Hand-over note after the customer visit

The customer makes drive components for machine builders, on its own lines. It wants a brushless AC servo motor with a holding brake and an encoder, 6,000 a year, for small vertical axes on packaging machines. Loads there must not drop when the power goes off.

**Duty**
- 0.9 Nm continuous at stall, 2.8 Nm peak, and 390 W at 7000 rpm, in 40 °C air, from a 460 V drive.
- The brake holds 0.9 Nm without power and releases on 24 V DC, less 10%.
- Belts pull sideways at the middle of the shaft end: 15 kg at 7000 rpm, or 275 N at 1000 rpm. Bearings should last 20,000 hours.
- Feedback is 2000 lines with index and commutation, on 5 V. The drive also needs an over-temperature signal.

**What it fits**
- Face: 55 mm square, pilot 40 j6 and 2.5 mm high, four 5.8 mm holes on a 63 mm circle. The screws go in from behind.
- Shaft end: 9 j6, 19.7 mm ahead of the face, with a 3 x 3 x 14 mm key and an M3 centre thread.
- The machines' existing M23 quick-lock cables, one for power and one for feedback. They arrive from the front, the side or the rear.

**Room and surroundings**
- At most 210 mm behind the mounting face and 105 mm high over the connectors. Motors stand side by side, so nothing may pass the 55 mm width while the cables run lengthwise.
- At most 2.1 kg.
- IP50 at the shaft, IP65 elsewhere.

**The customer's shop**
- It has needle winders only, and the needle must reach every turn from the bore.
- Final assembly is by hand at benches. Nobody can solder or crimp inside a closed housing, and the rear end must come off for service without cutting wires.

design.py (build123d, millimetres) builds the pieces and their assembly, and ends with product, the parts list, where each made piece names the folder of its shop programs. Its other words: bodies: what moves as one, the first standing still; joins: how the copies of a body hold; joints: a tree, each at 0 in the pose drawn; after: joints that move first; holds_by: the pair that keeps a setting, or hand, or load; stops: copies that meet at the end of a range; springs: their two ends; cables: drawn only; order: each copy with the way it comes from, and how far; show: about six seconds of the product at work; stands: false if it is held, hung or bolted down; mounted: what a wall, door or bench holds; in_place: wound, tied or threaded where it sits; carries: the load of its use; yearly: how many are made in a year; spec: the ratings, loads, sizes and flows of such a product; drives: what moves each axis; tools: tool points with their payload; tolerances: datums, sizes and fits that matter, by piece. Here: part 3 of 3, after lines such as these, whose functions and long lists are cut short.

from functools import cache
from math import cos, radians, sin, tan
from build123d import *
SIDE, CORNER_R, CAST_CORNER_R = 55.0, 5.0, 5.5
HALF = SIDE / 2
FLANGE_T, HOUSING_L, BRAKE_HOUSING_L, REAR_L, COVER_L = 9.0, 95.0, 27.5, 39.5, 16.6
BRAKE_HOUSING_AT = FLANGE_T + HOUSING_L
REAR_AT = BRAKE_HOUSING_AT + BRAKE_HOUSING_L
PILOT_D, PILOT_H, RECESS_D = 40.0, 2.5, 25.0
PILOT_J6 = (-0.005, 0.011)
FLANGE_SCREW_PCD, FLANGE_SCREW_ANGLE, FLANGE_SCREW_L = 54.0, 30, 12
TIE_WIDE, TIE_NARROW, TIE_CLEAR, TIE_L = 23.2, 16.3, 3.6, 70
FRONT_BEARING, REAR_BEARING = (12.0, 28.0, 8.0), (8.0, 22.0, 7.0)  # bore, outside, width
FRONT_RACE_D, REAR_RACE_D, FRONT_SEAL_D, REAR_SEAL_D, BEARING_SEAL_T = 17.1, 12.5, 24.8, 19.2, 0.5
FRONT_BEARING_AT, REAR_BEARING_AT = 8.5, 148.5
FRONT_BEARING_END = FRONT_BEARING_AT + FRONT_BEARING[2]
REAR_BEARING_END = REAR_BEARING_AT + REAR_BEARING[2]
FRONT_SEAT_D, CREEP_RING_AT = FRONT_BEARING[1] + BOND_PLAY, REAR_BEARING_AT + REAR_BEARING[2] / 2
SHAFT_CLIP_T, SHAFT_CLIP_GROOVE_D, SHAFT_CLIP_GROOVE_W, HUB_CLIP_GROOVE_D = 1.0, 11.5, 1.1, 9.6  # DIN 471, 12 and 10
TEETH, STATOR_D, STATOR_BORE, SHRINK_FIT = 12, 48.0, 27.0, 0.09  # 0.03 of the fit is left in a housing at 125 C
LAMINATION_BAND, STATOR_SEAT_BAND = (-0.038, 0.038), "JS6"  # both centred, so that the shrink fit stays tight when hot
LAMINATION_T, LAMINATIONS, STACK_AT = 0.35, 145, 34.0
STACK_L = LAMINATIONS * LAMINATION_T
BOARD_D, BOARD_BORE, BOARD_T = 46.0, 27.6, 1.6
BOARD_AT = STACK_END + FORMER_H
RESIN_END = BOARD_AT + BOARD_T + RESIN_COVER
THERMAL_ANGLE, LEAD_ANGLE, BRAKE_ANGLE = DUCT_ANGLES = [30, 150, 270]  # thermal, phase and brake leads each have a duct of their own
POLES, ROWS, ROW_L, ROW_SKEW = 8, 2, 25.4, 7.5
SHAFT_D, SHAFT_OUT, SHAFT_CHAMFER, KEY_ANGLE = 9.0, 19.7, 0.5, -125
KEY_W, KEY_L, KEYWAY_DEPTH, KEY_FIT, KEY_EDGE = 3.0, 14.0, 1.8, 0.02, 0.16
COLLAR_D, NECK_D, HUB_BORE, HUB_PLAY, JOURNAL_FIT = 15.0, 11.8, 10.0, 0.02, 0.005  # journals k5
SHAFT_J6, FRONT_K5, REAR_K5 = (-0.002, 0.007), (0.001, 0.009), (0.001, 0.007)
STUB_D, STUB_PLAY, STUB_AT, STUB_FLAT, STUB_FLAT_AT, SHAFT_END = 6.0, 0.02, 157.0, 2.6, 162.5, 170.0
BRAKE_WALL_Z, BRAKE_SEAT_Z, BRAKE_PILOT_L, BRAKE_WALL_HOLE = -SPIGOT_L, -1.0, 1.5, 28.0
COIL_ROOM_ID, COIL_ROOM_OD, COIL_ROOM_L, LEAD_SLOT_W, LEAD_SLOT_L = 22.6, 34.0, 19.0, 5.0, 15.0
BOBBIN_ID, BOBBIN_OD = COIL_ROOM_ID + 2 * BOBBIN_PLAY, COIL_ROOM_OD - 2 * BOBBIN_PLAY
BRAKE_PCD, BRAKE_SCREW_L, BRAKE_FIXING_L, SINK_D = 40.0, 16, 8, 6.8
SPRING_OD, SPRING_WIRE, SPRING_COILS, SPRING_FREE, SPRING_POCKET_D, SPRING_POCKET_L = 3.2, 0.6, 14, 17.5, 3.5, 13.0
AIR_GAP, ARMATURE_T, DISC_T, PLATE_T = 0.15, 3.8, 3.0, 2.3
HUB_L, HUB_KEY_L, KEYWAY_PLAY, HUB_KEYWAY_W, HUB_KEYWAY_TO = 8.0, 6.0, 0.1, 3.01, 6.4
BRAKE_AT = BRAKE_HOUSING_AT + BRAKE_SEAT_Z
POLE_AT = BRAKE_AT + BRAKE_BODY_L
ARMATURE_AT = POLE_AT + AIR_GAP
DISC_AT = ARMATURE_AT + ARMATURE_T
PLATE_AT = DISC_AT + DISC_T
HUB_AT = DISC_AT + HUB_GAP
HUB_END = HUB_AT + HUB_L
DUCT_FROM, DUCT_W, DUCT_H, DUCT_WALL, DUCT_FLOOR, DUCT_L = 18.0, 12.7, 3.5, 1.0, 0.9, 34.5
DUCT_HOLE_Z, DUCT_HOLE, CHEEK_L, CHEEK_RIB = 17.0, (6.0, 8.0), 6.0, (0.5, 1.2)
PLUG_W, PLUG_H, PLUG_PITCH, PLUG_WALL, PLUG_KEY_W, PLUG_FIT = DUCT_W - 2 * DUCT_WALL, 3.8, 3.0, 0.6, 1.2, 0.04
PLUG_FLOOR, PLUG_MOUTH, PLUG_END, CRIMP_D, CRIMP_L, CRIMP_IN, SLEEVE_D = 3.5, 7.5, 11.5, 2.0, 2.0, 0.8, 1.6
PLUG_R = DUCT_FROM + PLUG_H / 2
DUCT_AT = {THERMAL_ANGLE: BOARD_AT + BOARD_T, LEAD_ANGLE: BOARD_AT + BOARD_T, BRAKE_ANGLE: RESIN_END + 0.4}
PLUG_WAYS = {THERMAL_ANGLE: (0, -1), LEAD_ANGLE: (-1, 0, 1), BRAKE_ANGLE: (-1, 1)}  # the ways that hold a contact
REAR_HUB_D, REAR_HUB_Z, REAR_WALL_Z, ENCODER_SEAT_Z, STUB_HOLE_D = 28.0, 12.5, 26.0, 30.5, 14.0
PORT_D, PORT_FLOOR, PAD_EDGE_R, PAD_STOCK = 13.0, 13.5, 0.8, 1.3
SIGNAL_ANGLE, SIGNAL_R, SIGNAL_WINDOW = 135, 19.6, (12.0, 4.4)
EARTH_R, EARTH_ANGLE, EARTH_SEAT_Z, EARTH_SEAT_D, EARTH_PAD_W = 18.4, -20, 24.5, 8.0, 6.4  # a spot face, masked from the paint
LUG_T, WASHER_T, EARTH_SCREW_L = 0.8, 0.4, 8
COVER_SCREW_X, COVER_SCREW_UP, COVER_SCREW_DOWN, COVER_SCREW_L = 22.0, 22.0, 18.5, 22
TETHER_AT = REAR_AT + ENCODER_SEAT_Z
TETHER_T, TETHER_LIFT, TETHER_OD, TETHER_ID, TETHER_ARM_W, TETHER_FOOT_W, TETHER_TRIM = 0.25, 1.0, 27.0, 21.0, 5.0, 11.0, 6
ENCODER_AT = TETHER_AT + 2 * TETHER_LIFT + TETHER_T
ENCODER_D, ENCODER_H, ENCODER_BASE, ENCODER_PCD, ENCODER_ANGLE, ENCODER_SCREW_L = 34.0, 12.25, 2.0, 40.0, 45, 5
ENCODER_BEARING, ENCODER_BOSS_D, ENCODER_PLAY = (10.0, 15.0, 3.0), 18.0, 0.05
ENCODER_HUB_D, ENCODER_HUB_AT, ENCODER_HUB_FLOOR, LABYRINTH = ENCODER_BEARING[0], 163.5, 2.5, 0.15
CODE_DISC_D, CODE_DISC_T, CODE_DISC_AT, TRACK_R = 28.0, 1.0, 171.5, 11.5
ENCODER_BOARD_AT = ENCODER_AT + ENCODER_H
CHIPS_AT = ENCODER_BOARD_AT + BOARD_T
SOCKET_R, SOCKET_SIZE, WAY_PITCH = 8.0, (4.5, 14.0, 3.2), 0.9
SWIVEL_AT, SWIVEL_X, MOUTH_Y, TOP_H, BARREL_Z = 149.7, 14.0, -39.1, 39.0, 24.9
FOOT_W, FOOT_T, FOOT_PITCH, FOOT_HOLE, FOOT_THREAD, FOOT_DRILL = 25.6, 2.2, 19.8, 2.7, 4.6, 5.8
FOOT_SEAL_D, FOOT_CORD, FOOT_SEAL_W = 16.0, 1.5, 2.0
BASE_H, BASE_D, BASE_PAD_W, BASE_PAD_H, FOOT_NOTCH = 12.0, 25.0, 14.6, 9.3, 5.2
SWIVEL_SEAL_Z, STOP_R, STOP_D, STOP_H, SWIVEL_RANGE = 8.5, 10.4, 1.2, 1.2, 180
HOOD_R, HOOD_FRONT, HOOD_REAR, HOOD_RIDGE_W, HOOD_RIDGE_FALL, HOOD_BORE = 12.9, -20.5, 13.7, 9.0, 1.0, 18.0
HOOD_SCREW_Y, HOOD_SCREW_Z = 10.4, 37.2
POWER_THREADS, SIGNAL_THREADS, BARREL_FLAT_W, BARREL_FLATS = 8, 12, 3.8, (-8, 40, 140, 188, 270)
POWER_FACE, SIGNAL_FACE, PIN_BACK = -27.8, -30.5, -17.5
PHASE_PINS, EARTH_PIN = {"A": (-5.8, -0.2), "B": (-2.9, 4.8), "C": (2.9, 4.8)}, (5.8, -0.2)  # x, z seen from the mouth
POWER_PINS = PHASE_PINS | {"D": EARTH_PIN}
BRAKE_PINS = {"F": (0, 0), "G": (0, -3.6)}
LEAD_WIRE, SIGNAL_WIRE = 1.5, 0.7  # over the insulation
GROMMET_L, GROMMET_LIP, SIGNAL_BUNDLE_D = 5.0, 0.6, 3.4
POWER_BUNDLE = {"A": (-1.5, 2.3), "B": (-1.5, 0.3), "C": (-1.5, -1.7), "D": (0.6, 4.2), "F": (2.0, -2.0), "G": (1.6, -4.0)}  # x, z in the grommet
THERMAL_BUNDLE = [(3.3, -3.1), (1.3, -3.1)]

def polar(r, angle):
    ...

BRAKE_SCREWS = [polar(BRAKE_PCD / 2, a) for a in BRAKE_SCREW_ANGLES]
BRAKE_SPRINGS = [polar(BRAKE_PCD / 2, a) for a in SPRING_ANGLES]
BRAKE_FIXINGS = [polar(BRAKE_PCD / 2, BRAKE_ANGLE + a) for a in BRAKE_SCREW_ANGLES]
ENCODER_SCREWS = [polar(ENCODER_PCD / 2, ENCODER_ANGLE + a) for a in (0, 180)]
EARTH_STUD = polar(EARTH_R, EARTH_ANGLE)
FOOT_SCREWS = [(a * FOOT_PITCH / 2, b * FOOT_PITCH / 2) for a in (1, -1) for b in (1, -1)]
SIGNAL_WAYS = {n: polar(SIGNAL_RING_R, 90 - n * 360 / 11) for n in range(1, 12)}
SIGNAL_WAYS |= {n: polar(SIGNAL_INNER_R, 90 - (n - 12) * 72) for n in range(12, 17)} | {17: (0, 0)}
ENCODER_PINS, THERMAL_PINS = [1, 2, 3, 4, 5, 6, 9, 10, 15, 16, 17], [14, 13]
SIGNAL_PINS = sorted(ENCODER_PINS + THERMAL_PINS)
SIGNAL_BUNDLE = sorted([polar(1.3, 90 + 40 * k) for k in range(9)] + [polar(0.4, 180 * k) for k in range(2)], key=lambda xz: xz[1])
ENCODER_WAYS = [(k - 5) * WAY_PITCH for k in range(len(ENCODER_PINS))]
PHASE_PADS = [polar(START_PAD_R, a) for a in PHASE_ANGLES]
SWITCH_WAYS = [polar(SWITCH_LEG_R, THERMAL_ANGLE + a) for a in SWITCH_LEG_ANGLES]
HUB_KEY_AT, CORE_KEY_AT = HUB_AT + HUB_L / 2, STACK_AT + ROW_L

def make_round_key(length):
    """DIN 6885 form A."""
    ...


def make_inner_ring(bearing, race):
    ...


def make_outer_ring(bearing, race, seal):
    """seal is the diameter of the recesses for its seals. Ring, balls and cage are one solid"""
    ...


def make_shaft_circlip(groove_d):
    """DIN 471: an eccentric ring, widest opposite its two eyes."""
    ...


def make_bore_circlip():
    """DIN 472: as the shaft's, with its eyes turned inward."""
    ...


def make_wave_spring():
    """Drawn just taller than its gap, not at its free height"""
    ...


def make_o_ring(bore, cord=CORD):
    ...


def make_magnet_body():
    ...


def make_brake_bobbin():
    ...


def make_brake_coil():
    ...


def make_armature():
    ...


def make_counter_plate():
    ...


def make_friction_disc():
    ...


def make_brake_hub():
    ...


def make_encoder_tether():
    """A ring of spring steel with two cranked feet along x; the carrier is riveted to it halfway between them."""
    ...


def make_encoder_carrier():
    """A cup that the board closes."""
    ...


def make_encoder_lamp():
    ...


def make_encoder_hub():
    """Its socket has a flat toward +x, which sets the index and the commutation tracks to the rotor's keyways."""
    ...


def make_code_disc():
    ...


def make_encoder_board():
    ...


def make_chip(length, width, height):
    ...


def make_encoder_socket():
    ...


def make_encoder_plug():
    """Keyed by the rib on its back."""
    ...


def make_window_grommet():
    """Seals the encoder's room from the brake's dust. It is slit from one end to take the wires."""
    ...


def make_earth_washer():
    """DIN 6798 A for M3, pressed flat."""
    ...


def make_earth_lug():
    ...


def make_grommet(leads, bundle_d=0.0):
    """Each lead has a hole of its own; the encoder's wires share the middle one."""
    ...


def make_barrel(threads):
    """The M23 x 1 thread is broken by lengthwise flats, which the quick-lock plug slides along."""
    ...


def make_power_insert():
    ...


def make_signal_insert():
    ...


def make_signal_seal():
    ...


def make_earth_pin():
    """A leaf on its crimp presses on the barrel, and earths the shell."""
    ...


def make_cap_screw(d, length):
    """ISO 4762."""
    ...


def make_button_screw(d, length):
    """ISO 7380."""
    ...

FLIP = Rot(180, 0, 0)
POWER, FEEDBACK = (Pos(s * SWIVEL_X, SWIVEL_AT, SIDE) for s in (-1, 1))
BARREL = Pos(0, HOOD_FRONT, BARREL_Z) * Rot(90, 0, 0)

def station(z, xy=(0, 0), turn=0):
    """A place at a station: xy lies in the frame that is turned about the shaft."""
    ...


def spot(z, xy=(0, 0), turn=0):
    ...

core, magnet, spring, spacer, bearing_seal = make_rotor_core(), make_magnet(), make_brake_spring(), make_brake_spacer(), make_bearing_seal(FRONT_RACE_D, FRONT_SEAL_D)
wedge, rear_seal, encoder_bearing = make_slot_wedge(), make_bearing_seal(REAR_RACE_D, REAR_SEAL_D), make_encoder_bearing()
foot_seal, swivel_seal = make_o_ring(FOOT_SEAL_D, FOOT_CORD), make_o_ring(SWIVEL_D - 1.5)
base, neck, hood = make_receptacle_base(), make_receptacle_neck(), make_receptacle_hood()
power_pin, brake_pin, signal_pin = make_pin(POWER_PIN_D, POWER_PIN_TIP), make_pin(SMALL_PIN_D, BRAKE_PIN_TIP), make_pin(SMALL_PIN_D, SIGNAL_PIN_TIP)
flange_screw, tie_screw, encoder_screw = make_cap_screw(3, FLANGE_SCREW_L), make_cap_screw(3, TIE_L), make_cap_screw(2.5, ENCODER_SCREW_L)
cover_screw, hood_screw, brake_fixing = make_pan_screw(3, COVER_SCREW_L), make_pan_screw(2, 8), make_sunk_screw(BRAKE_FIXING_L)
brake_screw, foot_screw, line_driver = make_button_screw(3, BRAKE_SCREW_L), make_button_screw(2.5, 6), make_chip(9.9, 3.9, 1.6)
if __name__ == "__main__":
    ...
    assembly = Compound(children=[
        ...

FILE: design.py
        station(FRONT_BEARING_AT - SHAFT_CLIP_T, turn=180) * make_shaft_circlip(SHAFT_CLIP_GROOVE_D),  # Shaft circlip-1
        station(FRONT_BEARING_END) * make_bore_circlip(),  # Bore circlip-1
        station(REAR_BEARING_AT) * make_inner_ring(REAR_BEARING, REAR_RACE_D),  # Rear bearing inner ring-1
        station(REAR_BEARING_AT) * make_outer_ring(REAR_BEARING, REAR_RACE_D, REAR_SEAL_D),  # Rear bearing outer ring-1
        *[place * rear_seal for place in (station(REAR_BEARING_AT + BEARING_SEAL_T) * FLIP, station(REAR_BEARING_END - BEARING_SEAL_T))],  # Rear bearing seal
        station(CREEP_RING_AT) * make_o_ring(REAR_BEARING[1]),  # Bearing seat seal-1
        station(REAR_BEARING_END) * make_wave_spring(),  # Wave spring-1

        station(BRAKE_AT, turn=BRAKE_ANGLE) * make_magnet_body(),  # Magnet body-1
        station(POLE_AT - COIL_ROOM_L) * make_brake_bobbin(),  # Brake bobbin-1
        station(POLE_AT - COIL_ROOM_L) * make_brake_coil(),  # Brake coil-1
        *[station(POLE_AT - SPRING_POCKET_L, xy, BRAKE_ANGLE) * spring for xy in BRAKE_SPRINGS],  # Brake spring
        station(ARMATURE_AT, turn=BRAKE_ANGLE) * make_armature(),  # Armature-1
        station(DISC_AT, turn=KEY_ANGLE) * make_friction_disc(),  # Friction disc-1
        station(PLATE_AT, turn=BRAKE_ANGLE) * make_counter_plate(),  # Counter plate-1
        *[station(POLE_AT, xy, BRAKE_ANGLE) * spacer for xy in BRAKE_SCREWS],  # Brake spacer
        *[station(PLATE_AT + PLATE_T, xy, BRAKE_ANGLE) * brake_screw for xy in BRAKE_SCREWS],  # Brake screw
        *[station(BRAKE_HOUSING_AT + BRAKE_WALL_Z + 0.04, xy) * FLIP * brake_fixing for xy in BRAKE_FIXINGS],  # Brake fixing screw
        station(HUB_AT, turn=KEY_ANGLE) * make_brake_hub(),  # Brake hub-1
        station(HUB_KEY_AT, (HUB_BORE / 2 - KEYWAY_DEPTH, 0), KEY_ANGLE) * make_round_key(HUB_KEY_L),  # Hub key-1
        station(HUB_END, turn=KEY_ANGLE + 180) * make_shaft_circlip(HUB_CLIP_GROOVE_D),  # Hub circlip-1

        station(TETHER_AT, turn=ENCODER_ANGLE) * make_encoder_tether(),  # Encoder tether-1
        station(ENCODER_AT, turn=SIGNAL_ANGLE) * make_encoder_carrier(),  # Encoder carrier-1
        station(ENCODER_AT) * encoder_bearing,  # Encoder front bearing-1
        station(ENCODER_AT + ENCODER_BEARING[2]) * encoder_bearing,  # Encoder rear bearing-1
        station(ENCODER_AT + ENCODER_BASE, (-TRACK_R, 0), SIGNAL_ANGLE) * make_encoder_lamp(),  # Encoder lamp-1
        station(ENCODER_HUB_AT, turn=KEY_ANGLE) * make_encoder_hub(),  # Encoder hub-1
        station(CODE_DISC_AT) * make_code_disc(),  # Code disc-1
        station(ENCODER_BOARD_AT) * make_encoder_board(),  # Encoder board-1
        station(ENCODER_BOARD_AT, (-TRACK_R, 0), SIGNAL_ANGLE) * FLIP * make_chip(6, 8, 3.5),  # Encoder sensor-1
        *[station(CHIPS_AT, (-4, y), SIGNAL_ANGLE) * line_driver for y in (9, -9)],  # Line driver
        station(CHIPS_AT, (SOCKET_R, 0), SIGNAL_ANGLE) * make_encoder_socket(),  # Encoder socket-1
        station(CHIPS_AT, (SOCKET_R, 0), SIGNAL_ANGLE) * make_encoder_plug(),  # Encoder plug-1
        *[station(TETHER_AT + TETHER_T, xy) * encoder_screw for xy in ENCODER_SCREWS],  # Encoder screw
        station(SHAFT_END + ENCODER_HUB_FLOOR) * make_cap_screw(3, 8),  # Encoder hub screw-1
        station(TETHER_AT, (SIGNAL_R, 0), SIGNAL_ANGLE) * make_window_grommet(),  # Window grommet-1
        station(REAR_AT + EARTH_SEAT_Z, EARTH_STUD) * Rot(0, 180, 0) * make_earth_lug(),  # Earth lug-1
        station(REAR_AT + EARTH_SEAT_Z - LUG_T, EARTH_STUD) * FLIP * make_earth_washer(),  # Earth washer-1
        station(REAR_AT + EARTH_SEAT_Z - LUG_T - WASHER_T, EARTH_STUD) * FLIP * make_button_screw(3, EARTH_SCREW_L),  # Earth screw-1

        *[place * base for place in (POWER, FEEDBACK * Rot(0, 0, 180))],  # Receptacle base
        *[place * neck for place in (POWER, FEEDBACK)],  # Receptacle neck
        *[place * hood for place in (POWER, FEEDBACK)],  # Receptacle hood
        POWER * make_grommet(POWER_BUNDLE.values()),  # Power grommet-1
        FEEDBACK * make_grommet(THERMAL_BUNDLE, SIGNAL_BUNDLE_D),  # Feedback grommet-1
        *[place * Pos(0, 0, 0.4 * FOOT_CORD) * foot_seal for place in (POWER, FEEDBACK)],  # Foot seal
        *[place * Pos(0, 0, SWIVEL_SEAL_Z) * swivel_seal for place in (POWER, FEEDBACK)],  # Swivel seal
        *[place * Pos(x, y, FOOT_T) * foot_screw for place in (POWER, FEEDBACK) for x, y in FOOT_SCREWS],  # Foot screw
        *[place * Pos(0, HOOD_SCREW_Y, HOOD_SCREW_Z) * hood_screw for place in (POWER, FEEDBACK)],  # Hood screw
        POWER * BARREL * make_barrel(POWER_THREADS),  # Power barrel-1
        POWER * BARREL * make_power_insert(),  # Power insert-1
        *[POWER * BARREL * Pos(*xy) * power_pin for xy in PHASE_PINS.values()],  # Power pin
        POWER * BARREL * Pos(*EARTH_PIN) * make_earth_pin(),  # Earth pin-1
        *[POWER * BARREL * Pos(*xy) * brake_pin for xy in BRAKE_PINS.values()],  # Brake pin
        FEEDBACK * BARREL * make_barrel(SIGNAL_THREADS),  # Feedback barrel-1
        FEEDBACK * BARREL * make_signal_insert(),  # Feedback insert-1
        FEEDBACK * BARREL * Pos(0, 0, HOOD_FRONT - SIGNAL_FACE - 1.5) * make_signal_seal(),  # Feedback seal-1
        *[FEEDBACK * BARREL * Pos(*SIGNAL_WAYS[n]) * signal_pin for n in SIGNAL_PINS],  # Signal pin
    ])


# ================================================================ Leads

def lead(d, finish, corners, swivel):
    """A wire along straight runs with round bends. Corners are in the motor's frame; above the base it turns with the swivel."""
    points, through = [Vector(spot(z, (x, y))) for x, y, z in corners], []
    ways = [(b - a).normalized() for a, b in zip(points, points[1:])]
    marks = [(points[0], ways[0])]
    for corner, before, after in zip(points[1:], ways, ways[1:]):
        back = max(3.4 * d * tan(radians(before.get_angle(after) / 2)), 0.3)
        marks += [(corner - before * back, before), (corner + after * back, after)]
    for point, way in [*marks, (points[-1], ways[-1])]:
        through.append([swivel if point.Z > SIDE + BASE_H else "frame", [round(v, 2) for v in point], [round(v, 3) for v in way]])
    return {"d": d, "finish": finish, "through": through}


def turned(angle, x, y, z):
    return tuple((Rot(0, 0, angle) * Pos(x, y, z)).position)


def way_spot(angle, way, z):
    """A point on the line of a socket's way, z behind the socket's foot."""
    return turned(angle, PLUG_R, way * PLUG_PITCH, DUCT_AT[angle] + DUCT_L + z)


def duct_lead(colour, start, angle, way):
    """From its source, taut along a duct, into the back of a socket's pin."""
    return lead(LEAD_WIRE, f"{colour} plastic", [*start, way_spot(angle, way, -2), way_spot(angle, way, CRIMP_IN)], "frame")


def brake_coil_lead(way, colour):
    hole = DUCT_AT[BRAKE_ANGLE] + DUCT_HOLE_Z
    start = [turned(BRAKE_ANGLE, r, way * LEAD_WIRE * 0.6, z) for r, z in ((BOBBIN_OD / 2 - 0.4, hole - 2.5), (PLUG_R + 0.2, hole + 2.5))]
    return duct_lead(colour, start, BRAKE_ANGLE, way)


def service_loop(angle, way, level, r, start, end):
    """Out of a plug, and round the rear bearing's hub at one station. The loops pay out while the rear housing stands 30 back."""
    tail, count = way_spot(angle, way, PLUG_END - CRIMP_IN), round(abs(end - start) / 20)
    return [tail, (*tail[:2], level), *[(*polar(r, start + (end - start) * k / count), level) for k in range(count + 1)]]


def to_pin(side, pin, place, foot):
    """From a foot height up through its place in the grommet, free through the swivel, then forward into the back of a pin."""
    x0, z0 = side * SWIVEL_X + place[0], SWIVEL_AT + place[1]
    x, y = side * SWIVEL_X - pin[0], HALF + BARREL_Z + pin[1]
    return [(x0, foot, z0), (x0, HALF + 1, z0), (x, y, SWIVEL_AT + place[1] / 2), (x, y, SWIVEL_AT + PIN_BACK)]


def power_lead(colour, way, pin):
    return lead(LEAD_WIRE, f"{colour} plastic", [*way, *to_pin(1, (POWER_PINS | BRAKE_PINS)[pin], POWER_BUNDLE[pin], PORT_FLOOR + 3)], "power elbow")


def earth_lead():
    (x, y), z = EARTH_STUD, REAR_AT + EARTH_SEAT_Z - 1.5
    return power_lead("green", [(x, y + 8, z), (x, y + 12, z)], "D")


def thermal_lead(k, r):
    loop = service_loop(THERMAL_ANGLE, PLUG_WAYS[THERMAL_ANGLE][k], SWIVEL_AT + THERMAL_BUNDLE[k][1], r, THERMAL_ANGLE - 40, -210)
    return lead(LEAD_WIRE, "white plastic", [*loop, *to_pin(-1, SIGNAL_WAYS[THERMAL_PINS[k]], THERMAL_BUNDLE[k], PORT_FLOOR + 3)], "feedback elbow")


def encoder_lead(way, pin, colour):
    z = CHIPS_AT + SOCKET_SIZE[2] / 2
    out = [turned(SIGNAL_ANGLE, r, ENCODER_WAYS[way], at) for r, at in ((SOCKET_R + 0.8 + SOCKET_SIZE[0] / 2, z), (SIGNAL_R, z), (SIGNAL_R, REAR_AT + REAR_WALL_Z - 1))]
    return lead(SIGNAL_WIRE, f"{colour} plastic", [*out, *to_pin(-1, SIGNAL_WAYS[pin], SIGNAL_BUNDLE[-1 - way], PORT_FLOOR + 3.5)], "feedback elbow")


PHASE_LEADS = list(zip(PLUG_WAYS[LEAD_ANGLE], PHASE_PINS, ("brown", "black", "blue"), (152.2, 150.6, 149.0)))  # way, pin, colour, station of its loop
BRAKE_LEADS = list(zip(PLUG_WAYS[BRAKE_ANGLE], BRAKE_PINS, ("red", "black"), (151.8, 150.2)))


# ================================================================ Product

def copies(name, count):
    return [f"{name}-{k + 1}" for k in range(count)]


def made(material, finish, name, **more):
    return {name: {"folder": name.lower().replace(" ", "_"), "material": material, "finish": finish, **more}}


def bought(what, finish, material, grams, name, **more):
    return {name: {"bought": what, "finish": finish, "material": material, "grams": grams, **more}}


def standard(what, finish, *names, **more):
    return {name: {"bought": what, "finish": finish, **more} for name in names}


def put(names, way=None, travel=0):
    return {"put": [names] if isinstance(names, str) else names, **({"from": way, "travel": travel} if way else {})}


def band(d, z, size):
    """The band of a round face, which is named by a point on the side away from the keyways."""
    return {"at": [-d / 2, 0, z], "size": size}


def journal_band(bearing, at, limits):
    return band(bearing[0] + JOURNAL_FIT, at + bearing[2] / 2, [round(limit - JOURNAL_FIT, 3) for limit in limits])


def outward(angle):
    x, y = polar(1, angle)
    return [-x, 0, y]


FRONT, REAR, UP = [0, -1, 0], [0, 1, 0], [0, 0, 1]
BLACK, ENAMEL = "#1d1c20 paint", "#19191c paint"
STACK, COILS, MAGNETS = copies("Lamination", LAMINATIONS), copies("Coil", TEETH), copies("Magnet", ROWS * POLES)
ENCODER = "closed hollow-shaft optical encoder with bearings and tether, 2000 lines with index and 8-pole commutation, 5 V 0.2 A, 120 C"
ENCODER_PARTS = ["Encoder tether-1", "Encoder carrier-1", "Encoder front bearing-1", "Encoder rear bearing-1", "Encoder lamp-1", "Encoder hub-1",
                 "Code disc-1", "Encoder board-1", "Encoder sensor-1", "Line driver-1", "Line driver-2", "Encoder socket-1"]
SOCKET, PLUG = (f"keyed 3-way crimp {half} with contacts, 3 mm pitch, 600 V 10 A, 175 C" for half in ("socket", "plug"))
CIRCUITS = dict(zip(DUCT_ANGLES, ("Thermal", "Phase", "Brake")))
CONTACTS = [a for a in DUCT_ANGLES for _ in PLUG_WAYS[a]]
SOCKET_PARTS, PLUG_PARTS = ({a: [f"{name} {half}-1", *[f"{contact}-{k + 1}" for k, at in enumerate(CONTACTS) if at == a]] for a, name in CIRCUITS.items()}
                            for half, contact in (("socket", "Socket pin"), ("plug", "Plug contact")))
SWIVEL, HEAD = "M23 receptacle swivel flange", "M23 right-angle receptacle head, quick-lock"
POWER_INSERT, SIGNAL_INSERT = "M23 9-way insert with crimp pins, 630 V 30 A", "M23 17-way insert with crimp pins, 125 V 3 A"
POWER_CONTACTS = ["Power insert-1", *copies("Power pin", len(PHASE_PINS)), "Earth pin-1", *copies("Brake pin", len(BRAKE_PINS))]
SIGNAL_CONTACTS = ["Feedback insert-1", "Feedback seal-1", *copies("Signal pin", len(SIGNAL_PINS))]
FRONT_BEARING_PARTS = ["Front bearing inner ring-1", "Front bearing outer ring-1"]
REAR_BEARING_PARTS = ["Rear bearing inner ring-1", "Rear bearing outer ring-1"]

product = {
    "name": "Brushless AC servo motor, 55 mm flange, with brake and encoder",
    "yearly": 6000,
    "pieces": {
        **made("aluminium A380", "aluminium", "Front flange"),
        **made("aluminium 6063-T6", BLACK, "Stator housing"),
        **made("aluminium A380", BLACK, "Brake housing"),
        **made("aluminium A380", BLACK, "Rear housing"),
        **made("aluminium A380", BLACK, "Rear cover"),
        **made("electrical steel M270-35A", "steel", "Lamination"),
        **made("PPS-GF40", "#b9a67e plastic", "Coil former"),
        **made("FR4", "green plastic", "Wiring board"),
        **made("PPS-GF40", "#b9a67e plastic", "Lead duct"),
        **made("steel C45", "steel", "Shaft"),
        **made("sintered steel", "steel", "Rotor core"),
        **made("free-cutting steel 11SMnPb30", "zinc steel", "Magnet body"),
        **made("PPS-GF40", "#b9a67e plastic", "Brake bobbin"),
        **made("spring steel", "steel", "Brake spring"),
        **made("mild steel S235", "blackened steel", "Armature"),
        **made("bakelite", "#6b3a26 plastic", "Friction disc"),  # a phenolic holding-brake lining, friction 0.4 or more
        **made("mild steel S235", "blackened steel", "Counter plate"),
        **made("free-cutting steel 11SMnPb30", "steel", "Brake spacer"),
        **made("sintered steel", "steel", "Brake hub"),
        **bought("folded aramid slot liner, 0.2 thick", "#efe6c4 plastic", "aramid paper", 0.25, "Slot liner"),
        **bought("folded aramid slot wedge with phase separator, 0.25 thick", "#efe6c4 plastic", "aramid paper", 0.15, "Slot wedge"),
        **bought("motor stator winding: enamelled copper wire 0.335, 72 turns, class H, 460 V", "copper", "copper", 7.2, "Coil"),
        # One resin, poured round a mandrel under vacuum, fills both ends and the slots between; only the ends are drawn
        **bought("epoxy potting resin, class H, front coil heads", "clear", "epoxy resin", 6, "Front potting"),
        **bought("epoxy potting resin, class H, rear coil heads and board", "clear", "epoxy resin", 13, "Rear potting"),
        **bought("triple bimetal thermal switch, opens at 155 C, 24 V 1 A, reinforced insulation 0.4 thick for 4 kV", "#d9d4c7 plastic", "plastic", 1.6, "Thermal switch"),
        **bought("rotor magnet, NdFeB N38UH, loaf 8.2 x 2.6 x 25.4", "nickel", "NdFeB", 3.3, "Magnet"),
        **bought("glass-fibre banding tape in epoxy", "#c9c49a plastic", "glass fibre", 1.5, "Magnet wrap"),
        **bought("brake winding: enamelled copper wire 0.224, 1140 turns, 45.5 ohms, class H, 24 V 0.53 A", "copper", "copper", 38, "Brake coil"),
        **bought("parallel key DIN 6885 B 3x3x14", "steel", "steel C45", 1.0, "Key"),
        **bought("parallel key DIN 6885 A 3x3x6", "steel", "steel C45", 0.4, "Hub key"),
        **bought("parallel key DIN 6885 A 3x3x14", "steel", "steel C45", 0.9, "Core key"),
        # Both bearings are ordered as 2RS with C3 clearance, for their k5 journals, and with PFPE grease, as polyurea would not last 20,000 hours
        **standard("BEARING 6001", "steel", "Front bearing inner ring", "Front bearing outer ring"),
        **bought("2RS contact seal of a 6001 C3, bearing filled with PFPE grease", "#a8402a rubber", "rubber FKM", 0.2, "Bearing seal"),
        **standard("BEARING 608", "steel", "Rear bearing inner ring", "Rear bearing outer ring"),
        **bought("2RS contact seal of a 608 C3, bearing filled with PFPE grease", "#a8402a rubber", "rubber FKM", 0.15, "Rear bearing seal"),
        **standard("ORING 22x1", "black rubber", "Bearing seat seal", material="rubber FKM"),
        **bought("circlip DIN 471 12x1", "blackened steel", "spring steel", 0.5, "Shaft circlip", flexible=True),
        **bought("circlip DIN 471 10x1", "blackened steel", "spring steel", 0.3, "Hub circlip", flexible=True),
        **bought("circlip DIN 472 28x1.2", "blackened steel", "spring steel", 1.8, "Bore circlip", flexible=True),
        **bought("wave spring washer for a 22 bore, free height 2.8, 48 N/mm", "blackened steel", "spring steel", 0.3, "Wave spring", flexible=True),
        **standard("ORING 45x1", "black rubber", "End seal", material="rubber FKM"),
        **standard("ORING 49x1", "black rubber", "Joint seal", material="rubber FKM"),
        **standard("ORING 16x1.5", "black rubber", "Foot seal", material="rubber FKM"),
        **bought(SWIVEL, "black rubber", "rubber FKM", 0.1, "Swivel seal"),
        **standard(f"ISO4762 M3x{FLANGE_SCREW_L}", "zinc steel", "Flange screw"),
        **standard(f"ISO4762 M3x{TIE_L}", "blackened steel", "Tie screw"),
        **standard(f"ISO7045 M3x{COVER_SCREW_L}", "blackened steel", "Cover screw"),
        **standard(f"ISO7380 M3x{BRAKE_SCREW_L}", "zinc steel", "Brake screw"),
        **standard(f"ISO10642 M3x{BRAKE_FIXING_L}", "zinc steel", "Brake fixing screw"),
        **standard(f"ISO4762 M2.5x{ENCODER_SCREW_L}", "zinc steel", "Encoder screw"),
        **standard("ISO4762 M3x8", "zinc steel", "Encoder hub screw"),
        **standard(f"ISO7380 M3x{EARTH_SCREW_L}", "zinc steel", "Earth screw"),
        **standard("ISO7380 M2.5x6", "blackened steel", "Foot screw"),
        **standard("ISO7045 M2x8", "blackened steel", "Hood screw"),
        **bought("serrated lock washer DIN 6798 A 3.2, captive on its screw", "zinc steel", "spring steel", 0.05, "Earth washer"),
        **bought("cable grommet for a 13 hole, six ways of 1.5", "#b5482f rubber", "silicone", 0.7, "Power grommet"),
        **bought("cable grommet for a 13 hole, one way of 3.4 and two of 1.5", "#b5482f rubber", "silicone", 0.7, "Feedback grommet"),
        **bought("slit cable grommet for a 12 x 4.4 slot, eleven ways of 0.7", "#b5482f rubber", "silicone", 0.3, "Window grommet"),
        **{name: piece for half, what in (("socket", SOCKET), ("plug", PLUG)) for circuit in CIRCUITS.values()
           for name, piece in bought(what, "black plastic", "PPS-GF40", 0.3, f"{circuit} {half}").items()},
        **bought(SOCKET, "gold", "brass", 0.08, "Socket pin"),
        **bought(PLUG, "gold", "brass", 0.1, "Plug contact"),
        **bought("earth ring terminal M3, crimped", "tin", "copper", 0.4, "Earth lug"),
        **bought(ENCODER, "steel", "stainless spring steel 301", 0.7, "Encoder tether", flexible=True),
        **bought(ENCODER, "black plastic", "PPS-GF40", 6.5, "Encoder carrier"),
        **bought(ENCODER, "steel", "bearing steel 100Cr6", 1.5, "Encoder front bearing"),
        **bought(ENCODER, "steel", "bearing steel 100Cr6", 1.5, "Encoder rear bearing"),
        **bought(ENCODER, "clear", "epoxy", 0.1, "Encoder lamp"),
        **bought(ENCODER, "aluminium", "aluminium", 2.3, "Encoder hub"),
        **bought(ENCODER, "clear", "glass", 1.3, "Code disc"),
        **bought(ENCODER, "#1f7a3c plastic", "FR4", 2.8, "Encoder board"),
        **bought(ENCODER, "black plastic", "epoxy", 0.3, "Encoder sensor"),
        **bought(ENCODER, "black plastic", "epoxy", 0.15, "Line driver"),
        **bought(ENCODER, "white plastic", "PA6-GF30", 0.2, "Encoder socket"),
        **bought("keyed 11-way crimp plug, 125 C", "white plastic", "PA6-GF30", 0.2, "Encoder plug"),
        **bought(SWIVEL, ENAMEL, "zinc", 15, "Receptacle base"),
        **bought(SWIVEL, ENAMEL, "zinc", 18, "Receptacle neck",
                 threads=[{"male": False, "d": 2, "pitch": 0.4, "from": [0, HOOD_SCREW_Y, HOOD_SCREW_Z - 4.5], "to": [0, HOOD_SCREW_Y, HOOD_SCREW_Z - 8.5]}]),
        **bought(HEAD, ENAMEL, "zinc", 22, "Receptacle hood"),
        **bought(HEAD, "nickel", "zinc", 10, "Power barrel"),
        **bought(HEAD, "nickel", "zinc", 10, "Feedback barrel"),
        **bought(POWER_INSERT, "#6e1a1c plastic", "PA6-GF30 V0", 5.3, "Power insert"),
        **bought(POWER_INSERT, "gold", "brass", 0.6, "Power pin"),
        **bought(POWER_INSERT, "gold", "brass", 0.7, "Earth pin"),
        **bought(POWER_INSERT, "gold", "brass", 0.15, "Brake pin"),
        **bought(SIGNAL_INSERT, "#efe9d8 plastic", "PBT-GF30 V0", 3.3, "Feedback insert"),
        **bought(SIGNAL_INSERT, "#7fa06a rubber", "rubber FKM", 0.3, "Feedback seal"),
        **bought(SIGNAL_INSERT, "gold", "brass", 0.15, "Signal pin"),
    },
    "tolerances": {
        "Front flange": {"features": [band(PILOT_D, -PILOT_H / 2, PILOT_J6)]},
        "Shaft": {"features": [band(SHAFT_D, -SHAFT_OUT / 2, SHAFT_J6), journal_band(FRONT_BEARING, FRONT_BEARING_AT, FRONT_K5),
                               journal_band(REAR_BEARING, REAR_BEARING_AT, REAR_K5)]},
        "Stator housing": {"features": [band(STATOR_D, STACK_AT - FLANGE_T + STACK_L / 2, STATOR_SEAT_BAND)]},
        "Lamination": {"features": [band(STATOR_D + SHRINK_FIT, LAMINATION_T / 2, LAMINATION_BAND)]},
    },
    "bodies": {
        "frame": ["Front flange-1"],
        "rotor": ["Shaft-1", "Key-1", "Core key-1", *copies("Rotor core", ROWS), *MAGNETS, "Magnet wrap-1", "Front bearing inner ring-1",
                  "Rear bearing inner ring-1", "Shaft circlip-1", "Brake hub-1", "Hub key-1", "Hub circlip-1",
                  "Friction disc-1",  # it also floats by the air gap along the hub's teeth when the brake lifts
                  "Encoder hub-1", "Code disc-1", "Encoder hub screw-1"],
        "armature": ["Armature-1"],
        "power elbow": ["Receptacle neck-1", "Receptacle hood-1", "Swivel seal-1", "Hood screw-1", "Power barrel-1", *POWER_CONTACTS],
        "feedback elbow": ["Receptacle neck-2", "Receptacle hood-2", "Swivel seal-2", "Hood screw-2", "Feedback barrel-1", *SIGNAL_CONTACTS],
    },
    "joins": [
        *[[a, b, "glue"] for a, b in zip(STACK, STACK[1:])],
        *[[sheet, "Stator housing-1", "press"] for sheet in STACK],  # shrunk in, with the housing at 180 C
        *[[coil, potting, "glue"] for coil in COILS for potting in ("Front potting-1", "Rear potting-1")],
        *[[coil, "Wiring board-1", "solder"] for coil in COILS],
        ["Coil former-1", "Front potting-1", "glue"], ["Coil former-2", "Rear potting-1", "glue"],
        ["Wiring board-1", "Rear potting-1", "glue"], ["Thermal switch-1", "Rear potting-1", "glue"], ["Rear potting-1", "Stator housing-1", "glue"],
        *[[wedge, coil, "glue"] for wedge, coil in zip(copies("Slot wedge", TEETH), COILS)],  # by the resin in the slots
        ["Lead duct-1", "Rear potting-1", "glue"], ["Lead duct-2", "Rear potting-1", "glue"], ["Lead duct-3", "Magnet body-1", "glue"],
        *[[f"{circuit} socket-1", f"Lead duct-{k + 1}", "glue"] for k, circuit in enumerate(CIRCUITS.values())],
        *[[part, "Shaft-1", "press"] for part in ("Key-1", "Core key-1", "Hub key-1", "Front bearing inner ring-1", "Rear bearing inner ring-1")],
        *[[core, "Shaft-1", "glue"] for core in copies("Rotor core", ROWS)], ["Front bearing outer ring-1", "Front flange-1", "glue"],
        *[[magnet, f"Rotor core-{k // POLES + 1}", "glue"] for k, magnet in enumerate(MAGNETS)],
        *[["Magnet wrap-1", magnet, "glue"] for magnet in MAGNETS],
        *[[seal, "Front bearing outer ring-1", "press"] for seal in copies("Bearing seal", 2)],
        *[[seal, "Rear bearing outer ring-1", "press"] for seal in copies("Rear bearing seal", 2)],
        ["Shaft circlip-1", "Shaft-1", "snap"], ["Hub circlip-1", "Shaft-1", "snap"], ["Bore circlip-1", "Front flange-1", "snap"],
        ["Brake bobbin-1", "Magnet body-1", "glue"], ["Brake coil-1", "Brake bobbin-1", "linked"],
        # Thread-locking compound, which a key still undoes
        ["Encoder hub screw-1", "Shaft-1", "glue"], *[[screw, "Rear housing-1", "glue"] for screw in copies("Encoder screw", 2)],
        *[[screw, "Magnet body-1", "glue"] for screw in (*copies("Brake screw", 3), *copies("Brake fixing screw", 3))],
        *[[f"{place} grommet-1", "Rear housing-1", "press"] for place in ("Power", "Feedback", "Window")],
        # The plugs and the inserts latch in with catches of their own
        *[[f"{circuit} plug-1", f"{circuit} socket-1", "press"] for circuit in ("Encoder", *CIRCUITS.values())],
        ["Power insert-1", "Power barrel-1", "press"], ["Feedback insert-1", "Feedback barrel-1", "press"],
    ],
    "joints": [
        {"name": "shaft", "type": "hinge", "on": "frame", "moves": "rotor", "at": spot(FRONT_BEARING_AT + FRONT_BEARING[2] / 2),
         "axis": FRONT, "after": {"brake": AIR_GAP}},
        # The brake coil pulls the armature off, and the springs put it back
        {"name": "brake", "type": "slide", "on": "frame", "moves": "armature", "at": spot(ARMATURE_AT), "axis": FRONT, "range": [0, AIR_GAP]},
        {"name": "power swivel", "type": "hinge", "on": "frame", "moves": "power elbow", "at": [-SWIVEL_X, SWIVEL_AT, SIDE + SWIVEL_SEAL_Z],
         "axis": UP, "range": [-SWIVEL_RANGE, 0], "holds_by": ["Swivel seal-1", "Receptacle base-1"]},
        {"name": "feedback swivel", "type": "hinge", "on": "frame", "moves": "feedback elbow", "at": [SWIVEL_X, SWIVEL_AT, SIDE + SWIVEL_SEAL_Z],
         "axis": UP, "range": [0, SWIVEL_RANGE], "holds_by": ["Swivel seal-2", "Receptacle base-2"]},
    ],
    "stops": [
        {"joint": "brake", "at": 0, "between": ["Armature-1", "Friction disc-1"]},
        {"joint": "brake", "at": AIR_GAP, "between": ["Armature-1", "Magnet body-1"]},
        *[{"joint": "power swivel", "at": at, "between": ["Receptacle neck-1", "Receptacle base-1"]} for at in (0, -SWIVEL_RANGE)],
        *[{"joint": "feedback swivel", "at": at, "between": ["Receptacle neck-2", "Receptacle base-2"]} for at in (0, SWIVEL_RANGE)],
    ],
    "springs": [{"copy": f"Brake spring-{k + 1}", "from": ["frame", spot(POLE_AT - SPRING_POCKET_L, xy, BRAKE_ANGLE)],
                 "to": ["armature", spot(ARMATURE_AT, xy, BRAKE_ANGLE)]} for k, xy in enumerate(BRAKE_SPRINGS)],
    # All twelve coils drive all sixteen magnets, which lie under the wrap
    "drives": [{"joint": "shaft", "by": ["Coil-1", "Magnet wrap-1"], "rated": 0.9, "peak": 2.8, "speed": 7000 * 6, "brake": True}],
    "tools": [{"on": "Shaft-1", "at": spot(-SHAFT_OUT / 2), "payload_kg": 15}],  # the side load allowed at 7000 rpm

    # The drive, with its fuses, stop circuit, brake relay and diode, stands in a cabinet; every rail ends at a receptacle's pins.
    #   Motor     460 V three-phase from the drive, 2.2 A crest at stall, 7.2 A peak: power pins A, B, C, phase plug, duct, wiring board
    #   Earth     power pin D, which also earths the shell, 0.5 mm2 lead to the lug in the rear housing
    #   Brake     24 V DC 0.53 A from the drive's brake output: power pins F, G, brake plug, duct, brake coil
    #   Encoder   5 V 0.2 A from the drive: feedback pins 9, 10; A, B and index pairs on 1 to 6; commutation on 15 to 17
    #   Thermal   three switches in series in the drive's 24 V fault input, 10 mA: feedback pins 13, 14, thermal plug, duct
    "cables": [
        *[duct_lead(colour, [(*pad, BOARD_AT + BOARD_T), (*pad, RESIN_END + 0.5)], LEAD_ANGLE, way) for pad, (way, _, colour, _) in zip(PHASE_PADS, PHASE_LEADS)],
        *[power_lead(colour, service_loop(LEAD_ANGLE, way, level, 17.2, LEAD_ANGLE + 40, 370), pin) for way, pin, colour, level in PHASE_LEADS],
        earth_lead(),
        *[brake_coil_lead(way, colour) for way, _, colour, _ in BRAKE_LEADS],
        *[power_lead(colour, service_loop(BRAKE_ANGLE, way, level, 20.5, BRAKE_ANGLE + 40, 370), pin) for way, pin, colour, level in BRAKE_LEADS],
        *[duct_lead("white", [(*leg, RESIN_END)], THERMAL_ANGLE, way) for leg, way in zip(SWITCH_WAYS, PLUG_WAYS[THERMAL_ANGLE])],
        thermal_lead(0, 15.3), thermal_lead(1, 17.0),
        *[encoder_lead(way, pin, colour) for way, (pin, colour) in enumerate(zip(ENCODER_PINS, (
            "black", "white", "red", "white", "green", "white", "grey", "black", "blue", "yellow", "orange")))],
    ],
    "order": [
        *[{"group": f"{CIRCUITS[a].lower()} duct", "steps": [put(f"Lead duct-{k + 1}"), put(SOCKET_PARTS[a], outward(a), 8)]} for k, a in enumerate(DUCT_ANGLES)],
        {"group": "stator", "steps": [
            put(STACK[0]), *[put(sheet, REAR, 5) for sheet in STACK[1:]],
            put(copies("Slot liner", TEETH), REAR, 85), put("Coil former-1", FRONT, 10), put("Coil former-2", REAR, 10),
            {"put": COILS, "in_place": "wound"}, put(copies("Slot wedge", TEETH), REAR, 85), put("Thermal switch-1", REAR, 12),
            put("Wiring board-1", REAR, 10), put("@thermal duct", REAR, 10), put("@phase duct", REAR, 10)]},
        # A comb that sits on the drive end's keyway holds the magnets on their flats while the glue sets.
        # The finished rotor is also magnetised and balanced, for which there is no step
        {"group": "rotor", "steps": [
            put("Shaft-1"), put("Core key-1", outward(KEY_ANGLE), 10), *[put(core, REAR, 150) for core in copies("Rotor core", ROWS)],
            *[put(magnet, outward(KEY_ANGLE + (k // POLES - 0.5) * ROW_SKEW + k * 360 / POLES), 10) for k, magnet in enumerate(MAGNETS)],
            {"put": ["Magnet wrap-1"], "in_place": "wound"}, put("Hub key-1", outward(KEY_ANGLE), 10)]},
        # The bearings are bought with their seals already in
        {"group": "front bearing", "steps": [put(FRONT_BEARING_PARTS), put("Bearing seal-1", FRONT, 5), put("Bearing seal-2", REAR, 5)]},
        {"group": "rear bearing", "steps": [put(REAR_BEARING_PARTS), put("Rear bearing seal-1", FRONT, 5), put("Rear bearing seal-2", REAR, 5)]},
        {"group": "drive end", "steps": [
            put("Front flange-1"), put("@front bearing", REAR, 15), put("Bore circlip-1", REAR, 10), put("End seal-1", REAR, 12),
            put("@rotor", REAR, 45), put("Shaft circlip-1", FRONT, 30)]},
        {"group": "brake coil", "steps": [put("Brake bobbin-1"), {"put": ["Brake coil-1"], "in_place": "wound"}]},
        # The coil's leads and the bobbin's gate mark lie in the magnet body's lead slot
        {"group": "brake magnet", "steps": [put("Magnet body-1"), put("@brake coil", REAR, 25), put("@brake duct", outward(BRAKE_ANGLE), 8)]},
        # The brake's gap is gauged, and its release tried at 21.6 V, before it goes on
        {"group": "brake", "steps": [
            put("Brake housing-1"), put("@brake magnet", REAR, 40), put(copies("Brake fixing screw", 3), FRONT, 20),
            put(copies("Brake spring", 6), REAR, 35), put("Armature-1", REAR, 20), put(copies("Brake spacer", 3), REAR, 20),
            put("Friction disc-1", REAR, 20), put("Counter plate-1", REAR, 15), put(copies("Brake screw", 3), REAR, 25),
            put("Joint seal-1", FRONT, 10)]},
        *[{"group": f"swivel {k}", "steps": [put([f"Receptacle base-{k}", f"Receptacle neck-{k}", f"Swivel seal-{k}"]), put(f"Foot seal-{k}", [0, 0, -1], 5)]}
          for k in (1, 2)],
        # Each harness is threaded through its grommet, crimped at both ends and tested on the bench, and goes in through its barrel, plugs first
        {"group": "power head", "steps": [put(["Receptacle hood-1", "Power barrel-1"]), put(POWER_CONTACTS, FRONT, 28)]},
        {"group": "feedback head", "steps": [put(["Receptacle hood-2", "Feedback barrel-1"]), put(SIGNAL_CONTACTS, FRONT, 25)]},
        # The rear end is wired complete while it lies open. The plugs pass the swivels and the empty ports; each grommet follows
        # on its leads, and is pushed down the open neck into its port before the head closes
        {"group": "rear end", "steps": [
            put("Rear housing-1"), put("@swivel 1", UP, 15), put("@swivel 2", UP, 15),
            *[{"put": [screw], "path": [[0, 0, 6.3], [0, y, 0]]} for screw, (x, y) in zip(copies("Foot screw", 8), 2 * FOOT_SCREWS)],
            put(["Power grommet-1", "Feedback grommet-1"], UP, 45),
            put("@power head", UP, 30), put("@feedback head", UP, 30), put(copies("Hood screw", 2), UP, 12), put("Window grommet-1", REAR, 18),
            put("Earth lug-1", FRONT, 35), put("Earth washer-1", FRONT, 35), put("Earth screw-1", FRONT, 40),
            put("Wave spring-1", FRONT, 35), put("Bearing seat seal-1", FRONT, 30), put("Joint seal-2", FRONT, 10)]},
        {"group": "cover", "steps": [put("Rear cover-1"), put("End seal-2", FRONT, 10)]},
        put("Stator housing-1"), put("@stator", REAR, 90), {"put": ["Front potting-1", "Rear potting-1"], "in_place": "poured"},
        put("@drive end", FRONT, 170), put(copies("Flange screw", 4), FRONT, 20),
        # The brake slides over the stator's two ducts. It is fed 24 V at its socket while the hub slides on, so that the disc finds its teeth
        put("@brake", REAR, 75), put("Brake hub-1", REAR, 45), put("Hub circlip-1", REAR, 35), put("@rear bearing", REAR, 25),
        # The three plugs go in while the rear end stands 30 back on its service loops
        *[put(PLUG_PARTS[a], REAR, 8) for a in DUCT_ANGLES], put("@rear end", REAR, 45), put(copies("Tie screw", 4), REAR, 80),
        # The shaft is held by its keyway while the hub's screw is tightened. Then the encoder is turned by its body until its
        # signals match the back-EMF, and the two screws are tightened in the tether's slots
        put(ENCODER_PARTS, REAR, 15), put("Encoder hub screw-1", REAR, 20), put(copies("Encoder screw", 2), REAR, 25),
        put("Encoder plug-1", outward(SIGNAL_ANGLE), 6),
        put("@cover", REAR, 20), put(copies("Cover screw", 4), REAR, 25), put("Key-1", outward(KEY_ANGLE), 6),
    ],
    "show": [
        {"move": {"power swivel": -90, "feedback swivel": 90}, "seconds": 0.8},
        {"move": {"brake": AIR_GAP}, "seconds": 0.2},
        {"move": {"shaft": 90}, "seconds": 0.4}, {"move": {"shaft": 180}, "seconds": 0.4},
        {"move": {"shaft": 1080}, "seconds": 2, "steady": True}, {"move": {"shaft": 720}, "seconds": 1.2},
        {"move": {"brake": 0}, "seconds": 0.2},
        {"move": {"power swivel": 0, "feedback swivel": 0}, "seconds": 0.8},
    ],
    "carries": [{"on": ["Shaft-1"], "newtons": 275}],
    "stands": False,
    "mounted": ["Front flange-1"],
    "spec": {
        "size": [SIDE, 207.3, 94], "grams": 1800, "volts": 460, "watts": 390,
        "ip": 50,  # at the shaft, which has no seal of its own
        "mates": [["Front flange-1", "PCD 63"], ["Shaft-1", "M3"]],
        "loads": [{"on": "Shaft-1", "newtons": 275, "way": [0, 0, -1], "at": spot(-SHAFT_OUT / 2)}, {"joint": "shaft", "newton_metres": 2.8}],
    },
}
